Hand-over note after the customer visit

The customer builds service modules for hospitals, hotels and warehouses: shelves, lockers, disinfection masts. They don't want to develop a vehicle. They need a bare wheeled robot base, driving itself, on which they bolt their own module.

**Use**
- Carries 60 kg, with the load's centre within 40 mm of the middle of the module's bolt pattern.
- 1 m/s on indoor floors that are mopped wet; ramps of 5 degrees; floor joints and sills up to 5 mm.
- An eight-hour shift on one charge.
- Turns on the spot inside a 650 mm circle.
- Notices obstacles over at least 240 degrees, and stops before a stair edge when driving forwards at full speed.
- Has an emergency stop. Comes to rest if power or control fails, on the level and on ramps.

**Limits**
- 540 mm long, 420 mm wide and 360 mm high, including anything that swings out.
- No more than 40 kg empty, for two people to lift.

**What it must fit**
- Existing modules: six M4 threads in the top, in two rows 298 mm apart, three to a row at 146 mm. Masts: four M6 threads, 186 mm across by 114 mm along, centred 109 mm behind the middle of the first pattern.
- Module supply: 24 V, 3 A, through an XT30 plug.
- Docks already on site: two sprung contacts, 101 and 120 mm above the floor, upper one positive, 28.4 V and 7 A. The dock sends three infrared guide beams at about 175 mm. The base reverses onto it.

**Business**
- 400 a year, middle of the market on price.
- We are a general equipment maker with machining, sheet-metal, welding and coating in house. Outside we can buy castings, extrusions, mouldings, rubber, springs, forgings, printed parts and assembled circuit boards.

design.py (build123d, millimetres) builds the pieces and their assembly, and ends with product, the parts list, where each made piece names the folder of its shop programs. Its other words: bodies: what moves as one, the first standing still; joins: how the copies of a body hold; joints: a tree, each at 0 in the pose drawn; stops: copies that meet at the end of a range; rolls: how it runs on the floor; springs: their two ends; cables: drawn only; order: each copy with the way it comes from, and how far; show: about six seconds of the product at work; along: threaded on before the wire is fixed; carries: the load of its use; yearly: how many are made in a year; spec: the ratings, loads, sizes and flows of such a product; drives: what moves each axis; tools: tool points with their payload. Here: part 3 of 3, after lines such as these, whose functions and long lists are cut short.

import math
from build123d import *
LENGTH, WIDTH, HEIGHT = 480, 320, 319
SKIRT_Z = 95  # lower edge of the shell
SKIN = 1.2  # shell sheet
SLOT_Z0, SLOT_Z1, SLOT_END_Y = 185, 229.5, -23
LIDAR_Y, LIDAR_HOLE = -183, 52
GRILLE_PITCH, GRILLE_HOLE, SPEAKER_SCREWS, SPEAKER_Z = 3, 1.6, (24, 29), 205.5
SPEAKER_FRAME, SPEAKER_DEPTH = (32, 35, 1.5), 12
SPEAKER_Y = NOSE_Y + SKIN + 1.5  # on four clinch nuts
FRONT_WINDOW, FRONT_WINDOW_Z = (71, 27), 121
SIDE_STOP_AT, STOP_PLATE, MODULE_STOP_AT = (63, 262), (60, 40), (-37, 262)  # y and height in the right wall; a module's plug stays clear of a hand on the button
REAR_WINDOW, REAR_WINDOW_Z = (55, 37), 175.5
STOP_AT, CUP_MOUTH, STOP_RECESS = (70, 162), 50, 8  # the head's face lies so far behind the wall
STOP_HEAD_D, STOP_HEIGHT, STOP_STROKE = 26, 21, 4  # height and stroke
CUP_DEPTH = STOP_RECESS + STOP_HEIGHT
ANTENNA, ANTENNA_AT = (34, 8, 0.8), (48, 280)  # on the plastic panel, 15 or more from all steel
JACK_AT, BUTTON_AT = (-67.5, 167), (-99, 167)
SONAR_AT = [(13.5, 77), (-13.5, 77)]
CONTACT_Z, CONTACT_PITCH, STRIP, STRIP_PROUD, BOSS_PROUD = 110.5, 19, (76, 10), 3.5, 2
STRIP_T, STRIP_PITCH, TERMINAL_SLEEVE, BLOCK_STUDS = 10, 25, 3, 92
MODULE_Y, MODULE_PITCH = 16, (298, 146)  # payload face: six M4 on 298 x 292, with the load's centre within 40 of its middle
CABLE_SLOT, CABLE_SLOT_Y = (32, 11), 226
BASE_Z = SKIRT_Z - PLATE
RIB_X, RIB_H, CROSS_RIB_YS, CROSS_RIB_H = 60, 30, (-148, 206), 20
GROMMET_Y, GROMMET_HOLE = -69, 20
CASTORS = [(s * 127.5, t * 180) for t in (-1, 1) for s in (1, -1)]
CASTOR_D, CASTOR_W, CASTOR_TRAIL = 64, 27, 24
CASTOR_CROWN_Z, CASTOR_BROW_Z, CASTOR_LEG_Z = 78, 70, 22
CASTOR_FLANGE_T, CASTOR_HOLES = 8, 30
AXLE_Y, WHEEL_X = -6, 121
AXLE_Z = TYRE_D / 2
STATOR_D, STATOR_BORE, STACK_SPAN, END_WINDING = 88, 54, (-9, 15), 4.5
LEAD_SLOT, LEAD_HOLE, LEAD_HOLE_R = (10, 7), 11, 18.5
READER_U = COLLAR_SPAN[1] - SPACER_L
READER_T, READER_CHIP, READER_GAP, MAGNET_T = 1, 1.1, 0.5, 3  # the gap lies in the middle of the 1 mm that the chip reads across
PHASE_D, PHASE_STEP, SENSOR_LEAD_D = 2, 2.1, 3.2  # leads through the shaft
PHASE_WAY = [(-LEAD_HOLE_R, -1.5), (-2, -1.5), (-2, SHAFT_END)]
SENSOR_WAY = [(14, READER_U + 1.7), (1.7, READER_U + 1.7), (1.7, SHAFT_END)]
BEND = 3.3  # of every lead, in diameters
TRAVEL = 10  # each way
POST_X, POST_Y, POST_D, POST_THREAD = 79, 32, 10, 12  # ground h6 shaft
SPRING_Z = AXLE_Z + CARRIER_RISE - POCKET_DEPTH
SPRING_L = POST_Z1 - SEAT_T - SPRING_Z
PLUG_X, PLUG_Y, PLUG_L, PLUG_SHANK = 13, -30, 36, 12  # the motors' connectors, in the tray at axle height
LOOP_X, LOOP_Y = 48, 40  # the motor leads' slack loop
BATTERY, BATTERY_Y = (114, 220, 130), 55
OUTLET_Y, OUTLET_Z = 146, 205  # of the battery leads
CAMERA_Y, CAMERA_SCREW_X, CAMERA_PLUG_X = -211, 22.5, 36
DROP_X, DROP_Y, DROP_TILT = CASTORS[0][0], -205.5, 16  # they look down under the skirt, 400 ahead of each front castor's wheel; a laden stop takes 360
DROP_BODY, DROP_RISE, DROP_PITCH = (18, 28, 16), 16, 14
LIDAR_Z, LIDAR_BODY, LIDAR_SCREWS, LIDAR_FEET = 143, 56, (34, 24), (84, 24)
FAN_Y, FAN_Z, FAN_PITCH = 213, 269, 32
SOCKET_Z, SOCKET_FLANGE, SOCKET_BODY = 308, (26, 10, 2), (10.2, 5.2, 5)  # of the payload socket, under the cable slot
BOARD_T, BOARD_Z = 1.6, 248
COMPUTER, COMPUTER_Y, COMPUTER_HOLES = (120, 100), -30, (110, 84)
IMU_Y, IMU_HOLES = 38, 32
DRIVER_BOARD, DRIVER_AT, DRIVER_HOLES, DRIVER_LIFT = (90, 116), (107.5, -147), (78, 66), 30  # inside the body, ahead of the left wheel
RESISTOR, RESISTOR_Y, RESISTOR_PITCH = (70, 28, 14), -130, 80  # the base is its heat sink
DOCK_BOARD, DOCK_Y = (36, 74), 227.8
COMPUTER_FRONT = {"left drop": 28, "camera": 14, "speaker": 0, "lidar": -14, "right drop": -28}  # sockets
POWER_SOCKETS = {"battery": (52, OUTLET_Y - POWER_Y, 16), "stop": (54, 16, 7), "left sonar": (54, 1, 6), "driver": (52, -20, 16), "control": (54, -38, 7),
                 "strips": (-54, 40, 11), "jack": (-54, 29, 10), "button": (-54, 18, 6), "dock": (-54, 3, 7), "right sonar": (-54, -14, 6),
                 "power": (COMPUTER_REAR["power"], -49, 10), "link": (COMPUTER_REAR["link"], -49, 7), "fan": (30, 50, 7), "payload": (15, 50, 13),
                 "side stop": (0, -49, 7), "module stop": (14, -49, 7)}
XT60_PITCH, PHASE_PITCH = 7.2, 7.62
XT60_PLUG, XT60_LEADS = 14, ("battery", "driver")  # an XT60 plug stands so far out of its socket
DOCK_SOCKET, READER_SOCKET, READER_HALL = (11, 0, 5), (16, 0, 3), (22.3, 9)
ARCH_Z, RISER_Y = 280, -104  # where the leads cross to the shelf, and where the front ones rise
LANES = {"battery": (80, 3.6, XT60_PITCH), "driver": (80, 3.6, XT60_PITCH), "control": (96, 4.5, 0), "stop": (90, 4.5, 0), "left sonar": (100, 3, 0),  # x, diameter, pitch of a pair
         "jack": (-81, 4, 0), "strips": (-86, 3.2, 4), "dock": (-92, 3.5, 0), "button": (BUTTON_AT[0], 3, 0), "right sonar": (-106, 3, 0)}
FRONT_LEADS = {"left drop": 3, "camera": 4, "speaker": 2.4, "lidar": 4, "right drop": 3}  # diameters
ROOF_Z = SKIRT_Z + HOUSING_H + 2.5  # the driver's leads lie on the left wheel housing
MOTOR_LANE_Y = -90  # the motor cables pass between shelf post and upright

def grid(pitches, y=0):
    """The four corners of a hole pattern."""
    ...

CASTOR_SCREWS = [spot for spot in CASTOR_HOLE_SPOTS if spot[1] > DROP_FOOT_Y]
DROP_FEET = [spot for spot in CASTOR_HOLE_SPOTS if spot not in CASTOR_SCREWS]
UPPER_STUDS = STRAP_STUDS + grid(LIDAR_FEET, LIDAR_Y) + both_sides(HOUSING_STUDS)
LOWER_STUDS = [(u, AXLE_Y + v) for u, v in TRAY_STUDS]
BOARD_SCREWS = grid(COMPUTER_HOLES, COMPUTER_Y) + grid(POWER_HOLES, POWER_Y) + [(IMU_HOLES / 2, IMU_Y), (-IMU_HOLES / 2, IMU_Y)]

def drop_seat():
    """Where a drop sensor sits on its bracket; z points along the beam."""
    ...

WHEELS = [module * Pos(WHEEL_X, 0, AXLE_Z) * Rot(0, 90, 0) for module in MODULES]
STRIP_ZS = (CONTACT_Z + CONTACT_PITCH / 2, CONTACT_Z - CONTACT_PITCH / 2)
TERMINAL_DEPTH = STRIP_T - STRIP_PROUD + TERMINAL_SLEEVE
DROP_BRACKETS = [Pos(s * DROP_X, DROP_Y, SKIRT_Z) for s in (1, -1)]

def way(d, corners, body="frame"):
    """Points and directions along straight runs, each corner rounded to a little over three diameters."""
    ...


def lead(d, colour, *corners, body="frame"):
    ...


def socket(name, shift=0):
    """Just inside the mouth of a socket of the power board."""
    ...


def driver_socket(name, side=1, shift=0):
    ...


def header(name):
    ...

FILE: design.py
def rise(x, z, top, end):
    """Up beside the shelf, over its edge and down into a socket."""
    return (x, end[1], z), (x, end[1], top), (end[0], end[1], top), end


def riser(name, colour, *corners, shift=0):
    """A lead to the power board; from its last corner it keeps its height up to its lane in the comb."""
    x, d, _ = LANES[name]
    top = BOARD_Z + BOARD_T + POWER_SOCKETS[name][2] + XT60_PLUG + BEND * d if name in XT60_LEADS else ARCH_Z
    return lead(d, colour, *corners, *rise(x, corners[-1][2], top, socket(name, shift)))


def hop(start, end):
    return start, (*start[:2], ARCH_Z - 6), (*end[:2], ARCH_Z - 6), end


def to_computer(name, colour, *corners):
    """A lead that rises behind the wedge, out of the lidar's sight, through the front comb to its socket."""
    x, z, top = COMPUTER_FRONT[name], corners[-1][2], BOARD_Z + BOARD_T + 4
    return lead(FRONT_LEADS[name], colour, *corners, (x, RISER_Y, z), (x, RISER_Y, top), (x, COMPUTER_Y - COMPUTER[1] / 2, top))


def motor_lead(k, d, colour, inside, shift=0):
    """From inside a motor through its shaft, then in a slack loop, which follows the suspension, to its plug."""
    s, corners = 1 - 2 * k, [(WHEELS[k] * Pos(p)).position for p in inside]
    x, y, z, plug = s * (LOOP_X + shift), LOOP_Y + shift, corners[-1].Z, s * (PLUG_X - shift)
    loop = way(d, [corners[-1], (x, AXLE_Y + shift, z), (x, y, z), (plug, y, z), (plug, PLUG_Y + PLUG_L, z)])
    body = ("left carrier", "right carrier")[k]
    return {"d": d, "finish": f"{colour} rubber", "through": way(d, corners, body) + [[body, *mark[1:]] for mark in loop[1:4]] + loop[4:]}


def motor_cable(s, name, d, offset, rise_at, z):
    """From a motor socket up through the grommet and over the left rib to the driver."""
    start, end = (s * PLUG_X, PLUG_Y - PLUG_SHANK, AXLE_Z + offset), driver_socket(name, s)
    x, y = s * rise_at[0], GROMMET_Y + rise_at[1]
    return lead(d, "black", start, (x, y, start[2]), (x, y, z), (30, MOTOR_LANE_Y, z), (end[0] - 2 * BEND * d + 8, MOTOR_LANE_Y, z), (*end[:2], z), end)


def over_housing(name, colour, start, x, ys=(AXLE_Y,), shift=0):
    """From the driver up under the slot floor, and back along the wheel housing's roof."""
    return riser(name, colour, start, (*start[:2], ROOF_Z), *[(x, y, ROOF_Z) for y in ys], shift=shift)


def drop_lead(name, bracket, s):
    """Out of the sensor's back, inboard behind the shell's lugs, and over the cross rib."""
    start, turn = ((bracket * drop_seat() * Pos(0, 0, -depth)).position for depth in (0, 14))
    z = SKIRT_Z + CROSS_RIB_H + 4
    return to_computer(name, "grey", start, turn, (s * 54, turn.Y, z), (s * 54, -150, z), (COMPUTER_FRONT[name], -122, z))


# Rails, all from the power board
#   25.6 V pack, 30 A fuse, 20 A peak: battery leads, 3.3 mm2 (12 AWG); a shunt in its return counts the charge
#   25.6 V drive, 20 A peak: driver leads, 3.3 mm2; only capacitors and bridges hang on it, so 680 ohms fill it before the 30 A drive relay closes
#   25.6 V switched, through a 7.5 A fuse and a soft-start transistor that the power button works: converters, the driver's logic
#   24 V payload, 3 A: from the switched rail through a fuse, a converter that steps up and down, and an ideal diode, so that nothing feeds back; an XT30 socket, which the charger does not fit
#   25.6 V run, 0.1 A, through a transistor that the controller holds on, and then both stop buttons and the module's stop socket: coils of the drive relay and both brake relays, precharge, the bridges' enable
#   12 V, 3 A converter: computer (1.3 A), fan (0.1 A)
#   5 V, 3 A converter: sonars; 3.3 V, 0.8 A regulator: controller, CAN, dock receiver
#   28.4 V charge, 10 A fuse: from the strips through the charge relay and an ideal diode (7 A), or from the socket through a diode (4 A)
# Consumers
#   hub motors, 8 A at 5 N m and 15 A at 9 N m: one bridge of the driver board each; a three-core cable, the motor plug, three 1 mm2 PTFE leads
#     through the shaft. They brake and hold electrically, and have no friction brake. Relays short their windings when the run rail goes,
#     when the driver's controller asks for it, and 50 ms after its heartbeat ends: 93 kg stop from 1 m/s in about 0.36 m,
#     and creep down 5 degrees at 0.3 m/s, so the base parks on level floor only
#   brake resistor, 3 A: the driver's chopper, from 31 V on, when the pack takes no charge
#   Hall sensors and encoders: the driver's 5 V converter; a ribbon to the encoder board, then eight cores through shaft and motor plug
#   driver's logic: the six-core control lead, with CAN, the switched rail and the run rail
#   stop buttons and module stop socket: four cores each; one contact breaks the run rail, whatever the firmware does; the other tells the controller
#   lidar with its motor, depth camera, drop sensors, inertial unit, speaker and antenna: the computer's 5 V ports, amplifier and radio
REAR_Y, TERMINAL_X, POLE = LENGTH / 2, -STRIP_PITCH - 14, XT60_PITCH / 2
TERMINAL_Y, SONAR_Y, CROSSING_Y = REAR_Y - TERMINAL_DEPTH - 2, 212, 216
RESISTOR_OUTLET = (RESISTOR[0] / 2, RESISTOR_Y + 8, SKIRT_Z + 9)
CABLES = [
    *[riser("battery", colour, (BATTERY[0] / 2 + 4, OUTLET_Y + y, OUTLET_Z), shift=y) for colour, y in (("red", -POLE), ("black", POLE))],
    over_housing("driver", "red", driver_socket("supply", 1, POLE), POST_X + 12, (AXLE_Y, 80), POLE),
    over_housing("driver", "black", driver_socket("supply", 1, -POLE), POST_X - 12, shift=-POLE),
    over_housing("control", "grey", driver_socket("control"), POST_X + 20),

    lead(3.5, "white", RESISTOR_OUTLET, (50, *RESISTOR_OUTLET[1:]), (50, RESISTOR_OUTLET[1], 152), (*driver_socket("resistor")[:2], 152), driver_socket("resistor")),
    *[motor_cable(s, "phases", 5, 2.5, (2.8, 1.5), z) for s, z in ((1, 166), (-1, 173))],
    *[motor_cable(s, "sensors", SENSOR_LEAD_D, -3, (2, -4.5), z) for s, z in ((1, 144), (-1, 154))],
    riser("stop", "yellow", (STOP_AT[0], REAR_Y - CUP_DEPTH - 32, STOP_AT[1]), (STOP_AT[0], 168, STOP_AT[1]), (LANES["stop"][0], 150, STOP_AT[1])),
    riser("button", "black", (BUTTON_AT[0], REAR_Y - 36, BUTTON_AT[1])),
    lead(4.5, "yellow", (32 - WIDTH / 2, *SIDE_STOP_AT), (-100, *SIDE_STOP_AT), (-76, SIDE_STOP_AT[0], ARCH_Z), (*socket("side stop")[:2], ARCH_Z), socket("side stop")),
    lead(4.5, "yellow", (PLUG_SHANK - WIDTH / 2, *MODULE_STOP_AT), (-100, *MODULE_STOP_AT), (-76, MODULE_STOP_AT[0], ARCH_Z),  # over the computer
         (socket("module stop")[0], MODULE_STOP_AT[0], ARCH_Z), (*socket("module stop")[:2], ARCH_Z), socket("module stop")),
    riser("jack", "black", (JACK_AT[0], REAR_Y - 17, JACK_AT[1]), (JACK_AT[0], 180, JACK_AT[1]), (LANES["jack"][0], 162, JACK_AT[1])),
    *[riser("strips", colour, (TERMINAL_X, TERMINAL_Y, z), (-62, TERMINAL_Y, z), (LANES["strips"][0], TERMINAL_Y, z + 22), shift=y)
      for colour, z, y in zip(("red", "black"), STRIP_ZS, (2, -2))],
    riser("dock", "grey", (-DOCK_SOCKET[0] - 5, DOCK_Y + 2.5, REAR_WINDOW_Z), (-36, DOCK_Y + 2.5, REAR_WINDOW_Z), (-36, CROSSING_Y, 200), (LANES["dock"][0], CROSSING_Y, 200)),
    *[riser(name, "grey", (x, REAR_Y - 16, z), (x, SONAR_Y, z), (x, SONAR_Y, level), (LANES[name][0], SONAR_Y, level))
      for (x, z), name, level in zip(SONAR_AT, ("left sonar", "right sonar"), (124, 132))],  # under the stop cup; between the strips' leads
    lead(1.2, "black", *[(x, y, ANTENNA_AT[1]) for x, y in ((ANTENNA_AT[0], REAR_Y - SKIN - ANTENNA[2]), (ANTENNA_AT[0], 226), (100, 226), (100, CROSSING_Y),  # slack for the panel
                                                          (32, CROSSING_Y), (32, IMU_Y), header("antenna")[:2])], header("antenna")),
    lead(2.2, "black", (20, FAN_Y - 5, FAN_Z), (socket("fan")[0], FAN_Y - 5, FAN_Z), (*socket("fan")[:2], FAN_Z), socket("fan")),
    lead(3.2, "black", (0, CABLE_SLOT_Y, SOCKET_Z - SOCKET_BODY[2]), (0, CABLE_SLOT_Y, 273), (-29.5, CABLE_SLOT_Y, 273), (-29.5, socket("payload")[1], 273),
         (*socket("payload")[:2], 273), socket("payload")),
    lead(4, "black", *hop(header("power"), socket("power"))),
    lead(3, "grey", *hop(header("link"), socket("link"))),
    lead(2.4, "grey", *hop(header("imu"), (0, IMU_Y - 7, header("imu")[2]))),
    to_computer("camera", "black", (CAMERA_PLUG_X, CAMERA_Y, FRONT_WINDOW_Z), (CAMERA_PLUG_X, -152, FRONT_WINDOW_Z), (COMPUTER_FRONT["camera"], -130, FRONT_WINDOW_Z)),
    *[drop_lead(*facts) for facts in zip(("left drop", "right drop"), DROP_BRACKETS, (1, -1))],
    to_computer("lidar", "black", (COMPUTER_FRONT["lidar"], LIDAR_Y + LIDAR_BODY / 2, LIDAR_Z + 15)),
    to_computer("speaker", "black", (0, SPEAKER_Y + SPEAKER_DEPTH, SPEAKER_Z)),
]
for k, s in enumerate((1, -1)):
    for colour, step in (("yellow", -1), ("green", 0), ("blue", 1)):
        v, crest = PHASE_STEP * s * step, STACK_SPAN[1] + 2
        inside = [(x, v, z) for x, z in [(-STATOR_BORE / 2 - 2, crest), (-LEAD_HOLE_R, crest), *PHASE_WAY]]
        CABLES.append(motor_lead(k, PHASE_D, colour, inside, PHASE_STEP * step))
    CABLES.append(motor_lead(k, SENSOR_LEAD_D, "black", [(x, 0, z) for x, z in SENSOR_WAY]))
    pads, hall_z = Vector(READER_HALL[0], -READER_HALL[1]), STACK_SPAN[0] - END_WINDING - 0.6
    ribbon = [(*tuple(pads.normalized() * 31)[:2], hall_z), (pads.X, pads.Y, hall_z), (pads.X, pads.Y, READER_U - READER_T)]
    CABLES.append(lead(1.2, "grey", *[(WHEELS[k] * Pos(p)).position for p in ribbon], body=("left carrier", "right carrier")[k]))

# ---- Product

WHITE, DARK, BLACK = "#eff0f2 paint", "#38383b paint", "#2c2c2e plastic"
SIDES = ("left", "right")
CORNERS = ("front left", "front right", "rear left", "rear right")
X, Y, Z, DOWN, AHEAD = [1, 0, 0], [0, 1, 0], [0, 0, 1], [0, 0, -1], [0, -1, 0]
DROP_BACK = [0, math.cos(math.radians(DROP_TILT)), math.sin(math.radians(DROP_TILT))]


def made(name, material, finish, **more):
    return {name: {"folder": name.lower().replace(" ", "_"), "material": material, "finish": finish, **more}}


def bought(name, what, material=None, finish=None, grams=None, **more):
    facts = {"bought": what, "material": material, "finish": finish, "grams": grams, **more}
    return {name: {key: value for key, value in facts.items() if value is not None}}


def tapped(d, pitch, spots, z0, z1, male=False):
    return [{"male": male, "d": d, "pitch": pitch, "from": [x, y, z0], "to": [x, y, z1]} for x, y in spots]


def barrel(d, pitch, length):
    return tapped(d, pitch, [(0, 0)], 0, -length, True)


def bore(d, pitch, length):
    return tapped(d, pitch, [(0, 0)], 0, length)


def run(name, count, start=0):
    """Names of copies in a row."""
    return [f"{name}-{start + k + 1}" for k in range(count)]


def each(name, side, count=1):
    """The copies of a piece that belong to one side or corner."""
    return run(name, count, side * count)


def put(names, way=None, travel=30):
    names = [names] if isinstance(names, str) else names
    return {"put": names, "from": way, "travel": travel} if way else {"put": names}


def group(name, *steps):
    return {"group": name, "steps": list(steps)}


MOTOR = "frameless outer-rotor servo motor 100 x 24, 24 V 150 W, 5 N m, 20 poles, Hall sensors"
CASTOR = "swivel castor, round flange, double ball race, 64 x 27 polyurethane wheel on ball bearings, 50 kg"
LIDAR = "lidar scanner with its brushless scan motor, 905 nm, 25 m, 270 degrees, 5 V 2 W"
STOP_BUTTON = "emergency stop button 16 mm, 26 mm head, twist release, 2 NC, keyed"
MOTOR_PLUG = "sealed circular motor connector, keyed, three power poles 20 A and eight signal poles, M16 panel socket and screw-locked plug"
PHASE_CONNECTOR = "pluggable terminal block, three poles, 7.62 mm pitch, 12 A: upright board header GMSTBVA 2,5/3-G and screw plug GMSTB 2,5/3-ST"
STOP_SOCKET = "sealed circular signal connector, keyed, four poles 2 A, M16 panel socket and screw-locked bridging plug"
POWER_BUTTON = "panel push button 19 mm, latching, raised, 5 A"
SOCKET = "DC barrel socket, panel 5.5 x 2.5, M8, 30 V 5 A"
SONAR = "ultrasonic range sensor M16, 40 kHz, 5 V 0.1 W"
COMPUTER_UNIT = "single-board navigation computer with heat sink, 12 V 10 W"
FAN = "axial fan 40 x 40 x 10, 12 V, 11 m3/h"
STEEL, SHEET_STEEL, ALLOY, SHEET_ALLOY = "mild steel S235", "steel DC01", "aluminium 6061-T6", "aluminium 5052-H32"

PIECES = [
    *[made(name, SHEET_STEEL, WHITE) for name in ("Shell", "Right wall", "Slot floor", "Slot ceiling", "Wedge wall", "Panel ledge", "Stop plate", "Deck", "Hatch")],
    *[made(name, STEEL, DARK) for name in ("Base plate", "Rib", "Cross rib", "Suspension bracket", "Upper bracket", "Wheel guard", "Skid plate")],
    *[made(name, STEEL, WHITE) for name in ("Shell lug", "Upright", "Upright foot", "Cross beam")],
    *[made(name, SHEET_STEEL, WHITE) for name in ("Left rail", "Right rail", "Socket tab")],
    *[made(name, STEEL, "zinc steel") for name in ("Battery strap", "Clamp cap")],
    *[made(name, SHEET_STEEL, "zinc steel") for name in ("Camera bracket", "Lidar bracket", "Drop bracket")],
    *[made(name, ALLOY, "aluminium") for name in ("Wheel carrier", "Stator hub", "Shelf post", "Spring cap")],
    *[made(name, ALLOY, "#38383b anodised aluminium") for name in ("Wheel hub", "Hub cover")],
    *[made(name, "FR4", "green") for name in ("Power board", "Driver board", "Dock board", "Encoder board")],
    *[made(name, "acrylic", "#1e1e21 plastic") for name in ("Front window", "Rear window")],  # black grade that passes infrared
    *[made(name, "rubber NR", "black rubber") for name in ("Bump sleeve", "Rebound washer")],
    made("Battery pad", "foam", "black rubber"),
    made("Sensor box", SHEET_STEEL, DARK),
    made("Driver tray", SHEET_ALLOY, DARK),
    *[made(name, SHEET_ALLOY, "aluminium") for name in ("Shelf", "Wheel housing")],
    made("Service panel", "ABS", "#eff0f2 plastic"),  # the radio's window
    made("Guide post", "hardened shaft steel", "steel"),
    made("Motor shaft", "steel C45", "blackened steel"),
    made("Spring", "spring steel", "steel"),
    made("Tyre", "rubber NR", "#303032 rubber"),
    made("Stop cup", "ABS", "#d4d6d6 plastic"),
    *[made(name, "PA12", "black plastic") for name in ("Contact block", "Left comb", "Right comb", "Front comb", "Lead holder")],
    made("Charging strip", "brass C360", "gold"),

    bought("Motor stator", MOTOR, "laminated silicon steel", "steel", 480),
    bought("Motor windings", MOTOR, "copper", "copper", 330),
    bought("Motor Hall sensors", MOTOR, "glass-epoxy board", "green", 3),
    bought("Motor rotor", MOTOR, "steel ring with neodymium magnets", "nickel", 310),
    bought("Encoder magnet", "multipole ring magnet 44 x 36 x 3, 32 pole pairs", "ferrite", "dark grey", 7),
    bought("Shaft seal", "rotary shaft seal 17 x 30 x 7, type A, nbr", "rubber", "black rubber", 7.4),
    bought("Key", "parallel key DIN6885 A 5 x 5 x 10, steel C45", "steel C45", "bright steel", 1.8),
    bought("Circlip", "shaft circlip DIN 471 15 x 1, groove 14.3 x 1.1", "spring steel", "blackened spring steel", 0.7, flexible=True),  # sprung open with pliers
    bought("Lead potting", "two-part potting silicone", "silicone", "black rubber", 4),
    *[bought(f"Cover bearing {part} ring", "BEARING 6003") for part in ("inner", "outer")],  # both bearings sealed, 2RS
    *[bought(f"Hub bearing {part} ring", "BEARING 6001") for part in ("inner", "outer")],
    bought("Bearing shim", "shim ring 12 x 18 x 0.5, steel, DIN 988", "steel strip, cold rolled", "steel", 0.6),
    bought("Bush", "linear ball bush 10 x 19 x 29, standard, 372 N", "bearing steel", "ground steel", 30),
    bought("Bush circlip", "bore circlip DIN 472 19 x 1, groove 20 x 1.1", "spring steel", "blackened spring steel", 0.8, flexible=True),  # sprung shut with pliers
    bought("Brake resistor", "brake resistor 10 ohm 50 W, aluminium case, flying leads", "aluminium", "aluminium", 60),
    bought("Motor socket", MOTOR_PLUG, "pa6", "black plastic", 7, threads=barrel(16, 1, PLUG_SHANK) + tapped(14, 1, [(0, 0)], 2, 10, True)),
    bought("Motor socket nut", MOTOR_PLUG, "pa6", "black plastic", 1, threads=bore(16, 1, 3)),
    bought("Motor plug", MOTOR_PLUG, "pa6", "black plastic", 11, threads=tapped(14, 1, [(0, 0)], 2.5, 10)),
    bought("Phase header", PHASE_CONNECTOR, "pa6", "green plastic", 1.7),
    bought("Phase plug", PHASE_CONNECTOR, "pa6", "green plastic", 5.6),
    bought("Castor flange", CASTOR, "steel", DARK, 150, threads=tapped(6, 1, grid((CASTOR_HOLES, CASTOR_HOLES)), BASE_Z, BASE_Z - CASTOR_FLANGE_T)),
    bought("Castor fork", CASTOR, "steel", DARK, 150),
    bought("Castor wheel", CASTOR, "polyurethane", "#303032 rubber", 90),
    bought("Battery", "lithium iron phosphate battery pack 25.6 V 25 Ah, with protection board and thermistor", "lithium cells in shrink sleeve", "#1f66c8 plastic", 6000),
    bought("Lidar housing", LIDAR, "PC", "#151517 plastic", 130, threads=tapped(3, 0.5, grid(LIDAR_SCREWS), 0, 6)),
    bought("Lidar mirror", LIDAR, "aluminium", "aluminium", 25),
    bought("Depth camera", "depth camera 90 x 25 x 25, USB 5 V 2 W", "aluminium", "dark grey", 75, threads=tapped(3, 0.5, [(CAMERA_SCREW_X, 0), (-CAMERA_SCREW_X, 0)], 0, 6)),
    bought("Drop sensor", "laser time-of-flight range sensor, 1 m, narrow beam, 100 Hz, 5 V 0.3 W", "ABS", BLACK, 12, threads=tapped(3, 0.5, [(0, DROP_PITCH / 2), (0, -DROP_PITCH / 2)], 0, 6)),
    bought("Computer", COMPUTER_UNIT, "glass-epoxy board", "green", 110),
    bought("Computer heat sink", COMPUTER_UNIT, "aluminium", "black anodised aluminium", 90),
    bought("Inertial unit", "inertial sensor module, six axes, 5 V 0.2 W", "glass-epoxy board", "blue", 8),
    bought("Payload converter", "DC-DC converter, quarter brick 58 x 37 x 12.7, 18 to 36 V in, 24 V 4 A out", "aluminium", "black anodised aluminium", 65),
    bought("Speaker", "loudspeaker 32 x 35 x 12, 8 ohm, 2 W", "steel", "black", 14),
    bought("Antenna", "self-adhesive antenna 2.4 and 5 GHz with coaxial lead", "polyimide", "black", 1),
    bought("Fan frame", FAN, "pbt, glass-filled", "black plastic", 9.9),
    bought("Fan rotor", FAN, "pbt, glass-filled, on a steel ring magnet", "dark grey plastic", 6.8),
    bought("Stop button body", STOP_BUTTON, "pa6", "black plastic", 10, threads=barrel(16, 1, 10)),
    bought("Stop button head", STOP_BUTTON, "pa6", "#c8383c plastic", 6),
    bought("Stop button nut", STOP_BUTTON, "pa6", "grey plastic", 1.5, threads=bore(16, 1, 4)),
    bought("Module stop socket", STOP_SOCKET, "pa6", "black plastic", 6, threads=barrel(16, 1, PLUG_SHANK) + tapped(14, 1, [(0, 0)], 2, 10, True)),
    bought("Module stop nut", STOP_SOCKET, "pa6", "black plastic", 1, threads=bore(16, 1, 3)),
    bought("Bridge plug", STOP_SOCKET, "pa6", "black plastic", 5, threads=tapped(14, 1, [(0, 0)], 2.5, 10)),
    bought("Power button body", POWER_BUTTON, "PC", "#eff0f2 plastic", 10, threads=barrel(19, 1, 16)),
    bought("Power button cap", POWER_BUTTON, "PC", "#eff0f2 plastic", 1),
    bought("Power button nut", POWER_BUTTON, "nickel brass", "nickel", 4, threads=bore(19, 1, 3)),
    bought("Charge socket", SOCKET, "pa6", "#eff0f2 plastic", 3, threads=barrel(8, 0.75, 10)),
    bought("Charge socket nut", SOCKET, "nickel brass", "nickel", 1, threads=bore(8, 0.75, 2)),
    bought("Payload socket", "keyed two-pole panel socket XT30, female, flange with two holes, 15 A", "pa6", "black plastic", 2),
    bought("Sonar", SONAR, "ABS", "#eff0f2 plastic", 7, threads=barrel(16, 1, 16)),
    bought("Sonar nut", SONAR, "ABS", "grey plastic", 1, threads=bore(16, 1, 3)),
    bought("Ring terminal", "ring terminal 2.5 mm2, M3, tinned", "copper", "tin", 1),
    bought("Grommet", "rubber grommet for a 20 mm hole, 20 x 15, 3 mm panel", "rubber", "black rubber", 2.2),

    bought("Encoder spacer", "aluminium round spacer M3 x 5, plain, outside 6", "aluminium", "aluminium", 0.3),
    bought("Driver spacer", "hexagon standoff M3 x 30, female-female, 5.5 across flats, brass", "brass", "brass", 5.93,
           threads=bore(3, 0.5, 8) + tapped(3, 0.5, [(0, 0)], DRIVER_LIFT, DRIVER_LIFT - 8)),
    bought("Terminal sleeve", "round spacer M3 x 3, bore 3.2, outside 6, tinned brass", "brass", "tin", 0.5),
    bought("Dock spacer", "round spacer M4 x 10, bore 4.3, outside 8, nylon", "pa6", "natural white nylon", 0.4),
    *[bought(name, f"weld stud M4 x {length}, ISO 13918 PT, steel 4.8, copper plated", STEEL, "copper plated steel", length / 11, threads=tapped(4, 0.7, [(0, 0)], 2, length, True))
      for name, length in (("Short stud", 10), ("Long stud", 20))],
    bought("Payload nut", "hexagon weld nut M6, DIN 929", STEEL, WHITE, 3.2, threads=tapped(6, 1, [(0, 0)], -0.7, 5)),
    *[bought(name, "hexagon weld nut M5, DIN 929", STEEL, DARK, 2.1, threads=tapped(5, 0.8, [(0, 0)], -0.7, 4)) for name in ("Base nut", "Bracket nut")],
    *[bought(name, "serrated flange nut M4, class 8, zinc plated", "steel, class 8", "zinc steel", 1.5, threads=bore(4, 0.7, 4.6))
      for name in ("Stud nut", "Strap nut", "Foot nut", "Tray nut", "Housing nut")],
    *[bought(name, "CLINCH M4") for name in ("Lug nut", "Camera nut", "Module nut")],
    *[bought(name, "CLINCH M3") for name in ("Fan nut", "Comb nut", "Rail nut")],
    bought("Speaker nut", "self-clinching nut M2, for a 4.2 hole", "steel", WHITE, 0.4, threads=tapped(2, 0.4, [(0, 0)], -0.9, 1.5)),
    bought("Standoff", "STANDOFF M3x10"), bought("Base stud", "STUD M4x12"), bought("Driver stud", "STUD M3x10"), bought("Bracket dowel", "ISO2338 4x10"),

    # Screws of the motors, carriers, posts, spring caps, castors, guards, lugs and uprights have a DIN 267-28 locking patch, and are listed plain
    *[bought(name, "ISO7380 M3x6") for name in ("Sensor screw", "Drop screw", "Lidar screw", "Board screw", "Driver screw", "Holder screw", "Resistor screw", "Skid screw",
                                               "Socket screw")],
    *[bought(name, "ISO7380 M3x8") for name in ("Strip screw", "Terminal screw", "Comb screw")],
    *[bought(name, "ISO7380 M5x10") for name in ("Guard screw", "Box screw")],
    *[bought(name, "flanged button screw ISO 7380-2 M5 x 10", "steel, class 10.9", "blackened steel", 2.7, threads=barrel(5, 0.8, 10)) for name in ("Lower post screw", "Upper post screw")],
    bought("Upright screw", "ISO7380 M6x12", finish="blackened steel"), bought("Long castor screw", "ISO7380 M6x12"),
    bought("Spring cap screw", "ISO7380 M5x12"),
    bought("Encoder screw", "low-head socket screw M3 x 12, head 6 x 1", "stainless steel", "steel", 0.8, threads=barrel(3, 0.5, 12)),
    bought("Cover screw", "ISO7380 M3x8", finish="blackened steel"),
    bought("Lug screw", "ISO7380 M4x10"), bought("Camera screw", "ISO7380 M4x8"), bought("Shelf screw", "ISO7380 M5x12"), bought("Castor screw", "ISO7380 M6x10"),
    bought("Clamp screw", "ISO4762 M5x20"),  # 3.5 N m
    bought("Bracket bolt", "ISO4762 M5x16"), bought("Fan screw", "ISO4762 M3x16"),
    bought("Speaker screw", "ISO4762 M2x4", finish="blackened steel"), bought("Deck screw", "ISO4762 M3x8", finish=WHITE),
    bought("Hatch screw", "ISO10642 M3x8", finish=WHITE), bought("Panel screw", "ISO10642 M2.5x5", finish="zinc steel"),
]

BODIES = {"frame": ["Base plate-1"], "lidar mirror": ["Lidar mirror-1"], "stop button": ["Stop button head-1"], "side stop button": ["Stop button head-2"], "power button": ["Power button cap-1"], "fan": ["Fan rotor-1"]}
JOINTS = [
    {"name": "lidar scan", "type": "hinge", "on": "frame", "moves": "lidar mirror", "at": [0, LIDAR_Y, SLOT_Z0], "axis": Z},
    {"name": "stop button", "type": "slide", "on": "frame", "moves": "stop button", "at": [STOP_AT[0], LENGTH / 2 - CUP_DEPTH, STOP_AT[1]], "axis": AHEAD, "range": [0, STOP_STROKE]},
    {"name": "side stop button", "type": "slide", "on": "frame", "moves": "side stop button", "at": [-WIDTH / 2, *SIDE_STOP_AT], "axis": X, "range": [0, STOP_STROKE]},
    {"name": "power button", "type": "slide", "on": "frame", "moves": "power button", "at": [BUTTON_AT[0], LENGTH / 2, BUTTON_AT[1]], "axis": AHEAD, "range": [0, 2.5]},
    {"name": "fan", "type": "hinge", "on": "frame", "moves": "fan", "at": [0, FAN_Y, FAN_Z], "axis": Y},
]
JOINS = [
    *[[rib, "Base plate-1", "weld"] for rib in run("Rib", 2) + run("Cross rib", 2)],  # stitch welds
    *[[rib, other, "weld"] for rib in run("Rib", 2) for other in run("Cross rib", 2)],
    ["Right wall-1", "Shell-1", "weld"],  # TIG, ground flush
    ["Stop plate-1", "Right wall-1", "weld"],
    *[[plate, other, "weld"] for plate in ("Slot floor-1", "Slot ceiling-1") for other in ("Shell-1", "Right wall-1", "Wedge wall-1")],
    *[[piece, "Shell-1", "weld"] for piece in run("Shell lug", 4) + ["Panel ledge-1"] + run("Short stud", 4) + run("Long stud", 2)],  # spot and stud welds
    *[[f"Upright-{k + 1}", other, "weld"] for k in range(4) for other in (f"Upright foot-{k + 1}", f"Cross beam-{k // 2 + 1}")],  # MAG
    *[[beam, rail, "weld"] for beam in run("Cross beam", 2) for rail in ("Left rail-1", "Right rail-1")],
    ["Socket tab-1", "Cross beam-2", "weld"],
    *[[f"Payload nut-{k}", "Left rail-1" if k < 3 else "Right rail-1", "weld"] for k in (1, 2, 3, 4)],  # projection welds
    *[[name, "Base plate-1", "weld"] for name in run("Base nut", 10) + run("Bracket nut", 8)],
    *[[f"Lug nut-{k}", f"Shell lug-{k}", "press"] for k in (1, 2, 3, 4)],
    *[[name, sheet, "press"] for sheet, names in (
        ("Base plate-1", run("Base stud", len(UPPER_STUDS + LOWER_STUDS)) + run("Driver stud", 4)),
        ("Camera bracket-1", run("Camera nut", 2)), ("Wedge wall-1", run("Speaker nut", 4)),
        *[(f"{side.capitalize()} rail-1", each("Rail nut", k, 4) + each("Module nut", k, 3)) for k, side in enumerate(SIDES)],
        ("Shelf-1", run("Standoff", len(BOARD_SCREWS)) + run("Fan nut", 4) + run("Comb nut", 6))) for name in names],
    *[[name, "Base plate-1", "press"] for name in run("Bracket dowel", 4)],
    *[[name, "Driver board-1", "solder"] for name in run("Phase header", 2)],
    ["Payload converter-1", "Power board-1", "solder"],
    ["Front window-1", "Shell-1", "glue"], ["Rear window-1", "Shell-1", "glue"],  # elastic glue
    ["Antenna-1", "Service panel-1", "glue"], ["Computer heat sink-1", "Computer-1", "glue"],  # adhesive tape
    *[[f"Battery pad-{k}", "Base plate-1", "glue"] for k in (1, 2)], *[[f"Battery pad-{k + 2}", f"Battery strap-{k}", "glue"] for k in (1, 2)],
]
DRIVES = [{"joint": "lidar scan", "by": ["Lidar housing-1", "Lidar mirror-1"], "rated": 0.01, "peak": 0.02, "speed": 3600}]
STOPS, SPRINGS, DRIVE_STEPS = [], [], []

for k, (side, s) in enumerate(zip(SIDES, (1, -1))):
    n, out, back = k + 1, [s, 0, 0], [-s, 0, 0]
    carrier, wheel, bushes = f"{side} carrier", f"{side} wheel", each("Bush", k, 4)
    clips = each("Bush circlip", k, 4)
    stator = [f"{name}-{n}" for name in ("Motor stator", "Motor windings", "Motor Hall sensors")]
    BODIES[carrier] = [f"{name}-{n}" for name in ("Wheel carrier", "Clamp cap", "Motor shaft", "Key", "Stator hub", "Circlip", "Bearing shim", "Lead potting", "Encoder board",
                                                  "Cover bearing inner ring", "Hub bearing inner ring")]
    BODIES[carrier] += stator + bushes + clips + each("Clamp screw", k, 2) + each("Encoder spacer", k, 2) + each("Encoder screw", k, 2)
    BODIES[wheel] = [f"{name}-{n}" for name in ("Wheel hub", "Tyre", "Motor rotor", "Hub cover", "Encoder magnet", "Shaft seal", "Cover bearing outer ring",
                                                "Hub bearing outer ring")]
    BODIES[wheel] += each("Cover screw", k, 6)
    JOINTS += [{"name": f"{side} suspension", "type": "slide", "on": "frame", "moves": carrier, "at": [s * POST_X, AXLE_Y, AXLE_Z], "axis": Z, "range": [-TRAVEL, TRAVEL]},
               {"name": wheel, "type": "hinge", "on": carrier, "moves": wheel, "at": [s * WHEEL_X, AXLE_Y, AXLE_Z], "axis": X}]
    # Direct drive; the controller holds the wheels to 800 degrees a second, which is 1 m/s, and gathers speed at 0.5 m/s2 at most.
    DRIVES.append({"joint": wheel, "by": [f"Motor stator-{n}", f"Motor rotor-{n}"], "rated": 5, "peak": 9, "speed": 1620, "brake": False})
    STOPS += [{"joint": f"{side} suspension", "at": TRAVEL, "between": [f"Wheel carrier-{n}", each("Bump sleeve", k, 2)[0]]},
              {"joint": f"{side} suspension", "at": -TRAVEL, "between": [f"Wheel carrier-{n}", each("Rebound washer", k, 2)[0]]}]
    SPRINGS.append({"copy": f"Spring-{n}", "from": [carrier, [s * POST_X, AXLE_Y, SPRING_Z]], "to": ["frame", [s * POST_X, AXLE_Y, SPRING_Z + SPRING_L]]})
    JOINS += [[f"{a}-{n}", f"{b}-{n}", how] for a, b, how in (
        ("Stator hub", "Motor shaft", "press"), ("Motor stator", "Stator hub", "glue"), ("Motor rotor", "Wheel hub", "glue"), ("Tyre", "Wheel hub", "overmould"),
        ("Encoder magnet", "Hub cover", "glue"), ("Shaft seal", "Hub cover", "press"), ("Cover bearing outer ring", "Hub cover", "press"),
        ("Hub bearing outer ring", "Wheel hub", "press"), ("Lead potting", "Motor shaft", "glue"))]
    JOINS += [[f"{name}-{j}", f"Guide post-{j}", "press"] for name in ("Bump sleeve", "Rebound washer") for j in (2 * k + 1, 2 * k + 2)]
    DRIVE_STEPS += [
        group(f"{side} stator", put(f"Motor shaft-{n}"), put(f"Key-{n}", [0, s, 0]), put(f"Stator hub-{n}", out), put(f"Circlip-{n}", out), put(stator, out, 50),
              put(each("Encoder spacer", k, 2), back, 70), put(f"Encoder board-{n}", back, 70), put(each("Encoder screw", k, 2), back, 70),
              {"put": [f"Lead potting-{n}"], "in_place": "poured"}, put(f"Bearing shim-{n}", out)),
        group(f"{side} cover", put(f"Hub cover-{n}"), put([f"Cover bearing inner ring-{n}", f"Cover bearing outer ring-{n}"], out),
              put(f"Encoder magnet-{n}", out), put(f"Shaft seal-{n}", back)),
        group(f"{side} motor", put(f"Wheel hub-{n}"), put(f"Tyre-{n}", out, 60), put([f"Hub bearing inner ring-{n}", f"Hub bearing outer ring-{n}"], back, 60),
              put(f"Motor rotor-{n}", back, 50), put(f"@{side} stator", back, 60), put(f"@{side} cover", back, 60),
              put(each("Cover screw", k, 6), back, 50)),  # the cover beds on flange sealant, left out
        group(carrier, put(f"Wheel carrier-{n}"), put(clips[1::2], DOWN), put(bushes[1::2], Z, 70), put(bushes[0::2], Z, 40), put(clips[0::2], Z),
              put(f"@{side} motor", DOWN, 100), put(f"Clamp cap-{n}", DOWN, 80), put(each("Clamp screw", k, 2), DOWN, 90)),
        group(f"{side} bridge", put(f"Upper bracket-{n}"), put(f"Spring cap-{n}", DOWN, 100), put(f"Spring cap screw-{n}", Z)),
        # Closed round its carrier in a bench clamp, against 83 N of spring, the module goes in from below, and comes out after its plug and four screws.
        group(f"{side} drive", put(f"@{carrier}"), put(each("Guide post", k, 2), Z, 120), put(each("Rebound washer", k, 2), DOWN, 50), put(each("Bump sleeve", k, 2), Z, 60),
              put(f"Suspension bracket-{n}", DOWN, 100), put(each("Lower post screw", k, 2), DOWN), put(f"Spring-{n}", Z, 90),
              put(f"@{side} bridge", Z, 100), put(each("Upper post screw", k, 2), Z)),
        put(f"Wheel housing-{n}", Z, 60), put(each("Housing nut", k, 4), Z, 100),
        put(f"@{side} drive", DOWN, 200), put(each("Bracket bolt", k, 4), DOWN, 100), put(f"Motor plug-{n}", Y, 15),
        put(f"Wheel guard-{n}", DOWN, 110), put(each("Guard screw", k, 4), DOWN, 100),
    ]

for k, (corner, (x, y)) in enumerate(zip(CORNERS, CASTORS)):
    BODIES[f"{corner} fork"], BODIES[f"{corner} castor wheel"] = each("Castor fork", k), each("Castor wheel", k)
    JOINTS += [{"name": f"{corner} swivel", "type": "hinge", "on": "frame", "moves": f"{corner} fork", "at": [x, y, CASTOR_CROWN_Z], "axis": Z},
               {"name": f"{corner} castor", "type": "hinge", "on": f"{corner} fork", "moves": f"{corner} castor wheel",
                "at": [x, y - math.copysign(CASTOR_TRAIL, y), CASTOR_D / 2], "axis": X}]

# For service the top frame, with deck and hatch, and then the shell each come off after four screws, once their leads are unplugged through the hatch.
ORDER = [
    put("Base plate-1"), put(run("Base nut", 10) + run("Bracket nut", 8), Z, 50), put(run("Cross rib", 2), Z, 50), put(run("Rib", 2), Z, 50),
    put(run("Base stud", len(UPPER_STUDS)) + run("Driver stud", 4) + run("Bracket dowel", 4), DOWN), put(run("Base stud", 4, len(UPPER_STUDS)), Z, 50), put("Grommet-1", Z, 50),
    *[put(each("Castor flange", k) + each("Castor fork", k) + each("Castor wheel", k), DOWN) for k in range(4)], put(run("Castor screw", len(CASTOR_SCREWS)), Z, 50),
    *[step for k, side in enumerate(SIDES) for step in (
        group(f"{side} drop", put(each("Drop bracket", k)), put(each("Drop sensor", k), [-v for v in DROP_BACK]), put(each("Drop screw", k, 2), DROP_BACK)),
        put(f"@{side} drop", Z, 50))], put(run("Long castor screw", len(DROP_FEET)), Z, 50),
    group("sockets", put("Lead holder-1"), put(run("Motor socket", 2), Y), put(run("Motor socket nut", 2), AHEAD)), put("@sockets", DOWN, 100), put(run("Holder screw", 2), DOWN, 100),
    *DRIVE_STEPS,
    group("tray", put("Skid plate-1"), put("Driver tray-1", Z), put(run("Skid screw", 4), Z, 60)), put("@tray", DOWN, 100), put(run("Tray nut", 4), DOWN, 100),
    put("Brake resistor-1", Z, 100), put(run("Resistor screw", 2), Z, 100),
    group("driver", put("Driver board-1"), put(run("Phase header", 2), Z)),
    put(run("Driver spacer", 4), Z, 100), put("@driver", Z, 100), put(run("Driver screw", 4), Z, 100), put(run("Phase plug", 2), Z, 60),
    put(run("Shelf post", 4), Z, 100), put(run("Shelf screw", 4), DOWN, 100),
    put(run("Battery pad", 2), Z, 150), put("Battery-1", Z, 150),
    *[step for k in (1, 2) for step in (group(f"strap {k}", put(f"Battery strap-{k}"), put(f"Battery pad-{k + 2}", DOWN, 150)), put(f"@strap {k}", Z, 150))],
    put(run("Strap nut", 4), Z, 150),
    group("camera", put("Camera bracket-1"), put(run("Camera nut", 2), Z, 50), put("Depth camera-1", AHEAD), put(run("Sensor screw", 2), Y)),
    put("@camera", Z, 150), put(run("Camera screw", 2), DOWN, 100),
    group("lidar", put("Lidar bracket-1"), put(["Lidar housing-1", "Lidar mirror-1"], Z), put(run("Lidar screw", 4), DOWN, 60)),
    put("@lidar", Z, 150), put(run("Foot nut", 4), Z, 150),
    group("shelf", put("Shelf-1"), put(run("Standoff", len(BOARD_SCREWS)), DOWN), put(run("Fan nut", 4), Y), put(run("Comb nut", 4), DOWN), put(run("Comb nut", 2, 4), Z),
          put(["Fan frame-1", "Fan rotor-1"], AHEAD), put(run("Fan screw", 4), AHEAD),
          put(["Left comb-1", "Right comb-1"], Z), put(run("Comb screw", 4), Z), put("Front comb-1", DOWN), put(run("Comb screw", 2, 4), DOWN)),
    put("@shelf", Z, 100), put(run("Shelf screw", 4, 4), Z, 100),
    put(["Computer-1", "Computer heat sink-1"], Z, 100), put("Inertial unit-1", Z, 100),
    group("supply", put("Power board-1"), put("Payload converter-1", Z)), put("@supply", Z, 100), put(run("Board screw", len(BOARD_SCREWS)), Z, 100),
    *[group(f"lug {k}", put(f"Shell lug-{k}"), put(f"Lug nut-{k}", Z)) for k in (1, 2, 3, 4)],
    group("slot", put("Wedge wall-1"), put(run("Speaker nut", 4), Y), put("Slot floor-1", DOWN), put("Slot ceiling-1", Z)),
    group("contacts", put("Contact block-1"), put(run("Charging strip", 2), Y), put(run("Strip screw", 4), AHEAD),
          put(run("Terminal sleeve", 2), AHEAD), put(run("Ring terminal", 2), AHEAD), put(run("Terminal screw", 2), AHEAD)),
    group("stop", put("Stop cup-1"), put(["Stop button body-1", "Stop button head-1"], Y, 70), put("Stop button nut-1", AHEAD, 40)),
    group("shell", put("Shell-1"), put("@slot", Z, 150), put("Right wall-1", [-1, 0, 0]), *[put(f"@lug {k}", DOWN, 60) for k in (1, 2, 3, 4)],
          put(["Panel ledge-1", *run("Short stud", 4), *run("Long stud", 2)], AHEAD), put("Stop plate-1", X),
          put("Front window-1", Y, 10), put("Rear window-1", AHEAD),
          put("Speaker-1", Y), put(run("Speaker screw", 4), Y), put(["@contacts"], AHEAD), put("@stop", AHEAD, 40),
          put(run("Dock spacer", 2), AHEAD), put("Dock board-1", AHEAD), {"put": run("Stud nut", 6), "path": [[0, -80, 0], [0, 0, 230]]},
          put(["Power button body-1", "Power button cap-1"], Y, 50), put(["Charge socket-1", *run("Sonar", 2)], Y),
          put(["Power button nut-1", "Charge socket nut-1", *run("Sonar nut", 2)], AHEAD, 50),
          put(["Stop button body-2", "Stop button head-2"], [-1, 0, 0], 50), put("Stop button nut-2", X, 50),
          put("Module stop socket-1", [-1, 0, 0]), put("Module stop nut-1", X, 50), put("Bridge plug-1", [-1, 0, 0])),
    put("@shell", Z, 250), put(run("Lug screw", 4), DOWN, 100),
    *[group(f"{side} rail", put(f"{side.capitalize()} rail-1"), put(each("Payload nut", k, 2) + each("Rail nut", k, 4) + each("Module nut", k, 3), DOWN)) for k, side in enumerate(SIDES)],
    group("top frame", put(run("Cross beam", 2)), put("@left rail", X), put("@right rail", [-1, 0, 0]), put(run("Upright", 4), DOWN), put(run("Upright foot", 4), DOWN),
          put("Socket tab-1", Y), put("Payload socket-1", Z), put(run("Socket screw", 2), Z)),
    put("@top frame", Z, 230), put(run("Upright screw", 4), DOWN, 100), put("Sensor box-1", DOWN, 100), put(run("Box screw", 2), DOWN, 100),
    put("Deck-1", Z), put(run("Deck screw", 4), Z), put("Hatch-1", Z), put(run("Hatch screw", 4), Z),
    group("panel", put("Service panel-1"), put("Antenna-1", AHEAD)), put("@panel", Y), put(run("Panel screw", 4), Y),
]

PAYLOAD_KG = 60
product = {
    "name": "Wheeled robot chassis base",
    "yearly": 400,
    "pieces": {name: facts for piece in PIECES for name, facts in piece.items()},
    "bodies": BODIES,
    "joins": JOINS,
    "joints": JOINTS,
    "stops": STOPS,
    "springs": SPRINGS,
    "drives": DRIVES,
    "tools": [{"on": "Hatch-1", "at": [0, MODULE_Y, HEIGHT], "payload_kg": PAYLOAD_KG}],
    "carries": [{"on": ["Hatch-1", "Deck-1"], "newtons": PAYLOAD_KG * 9.81}],
    "rolls": {"along": AHEAD, "wheels": [[f"{side} wheel", f"Tyre-{k + 1}"] for k, side in enumerate(SIDES)]
              + [[f"{corner} castor", f"Castor wheel-{k + 1}"] for k, corner in enumerate(CORNERS)]},
    "cables": CABLES,
    "order": ORDER,
    "show": [
        {"move": {"lidar scan": 720, "fan": 720, "rear left swivel": 180, "rear right swivel": -180, "roll": 60}, "seconds": 1},
        {"move": {"lidar scan": 1800, "fan": 1800, "roll": 400}, "seconds": 1.5, "steady": True},
        {"move": {"lidar scan": 2160, "left suspension": TRAVEL, "right suspension": TRAVEL, "roll": 450}, "seconds": 0.5},
        {"move": {"lidar scan": 2520, "left suspension": 0, "right suspension": 0, "roll": 500}, "seconds": 0.5},
        {"move": {"lidar scan": 3240, "front left swivel": 180, "front right swivel": -180, "rear left swivel": 0, "rear right swivel": 0, "roll": 440},
         "seconds": 1},
        {"move": {"lidar scan": 4320, "fan": 3600, "roll": 0}, "seconds": 1.5},
        {"move": {"stop button": STOP_STROKE, "side stop button": STOP_STROKE}, "seconds": 0.4},
    ],
    "spec": {
        "size": [WIDTH + STOP_HEIGHT, LENGTH + STRIP_PROUD, HEIGHT + 3],
        "grams": 33500,
        "volts": 25.6, "watts": 330, "run_hours": 8,
        "loads": [{"joint": f"{side} wheel", "newton_metres": 9} for side in SIDES],
    },
}
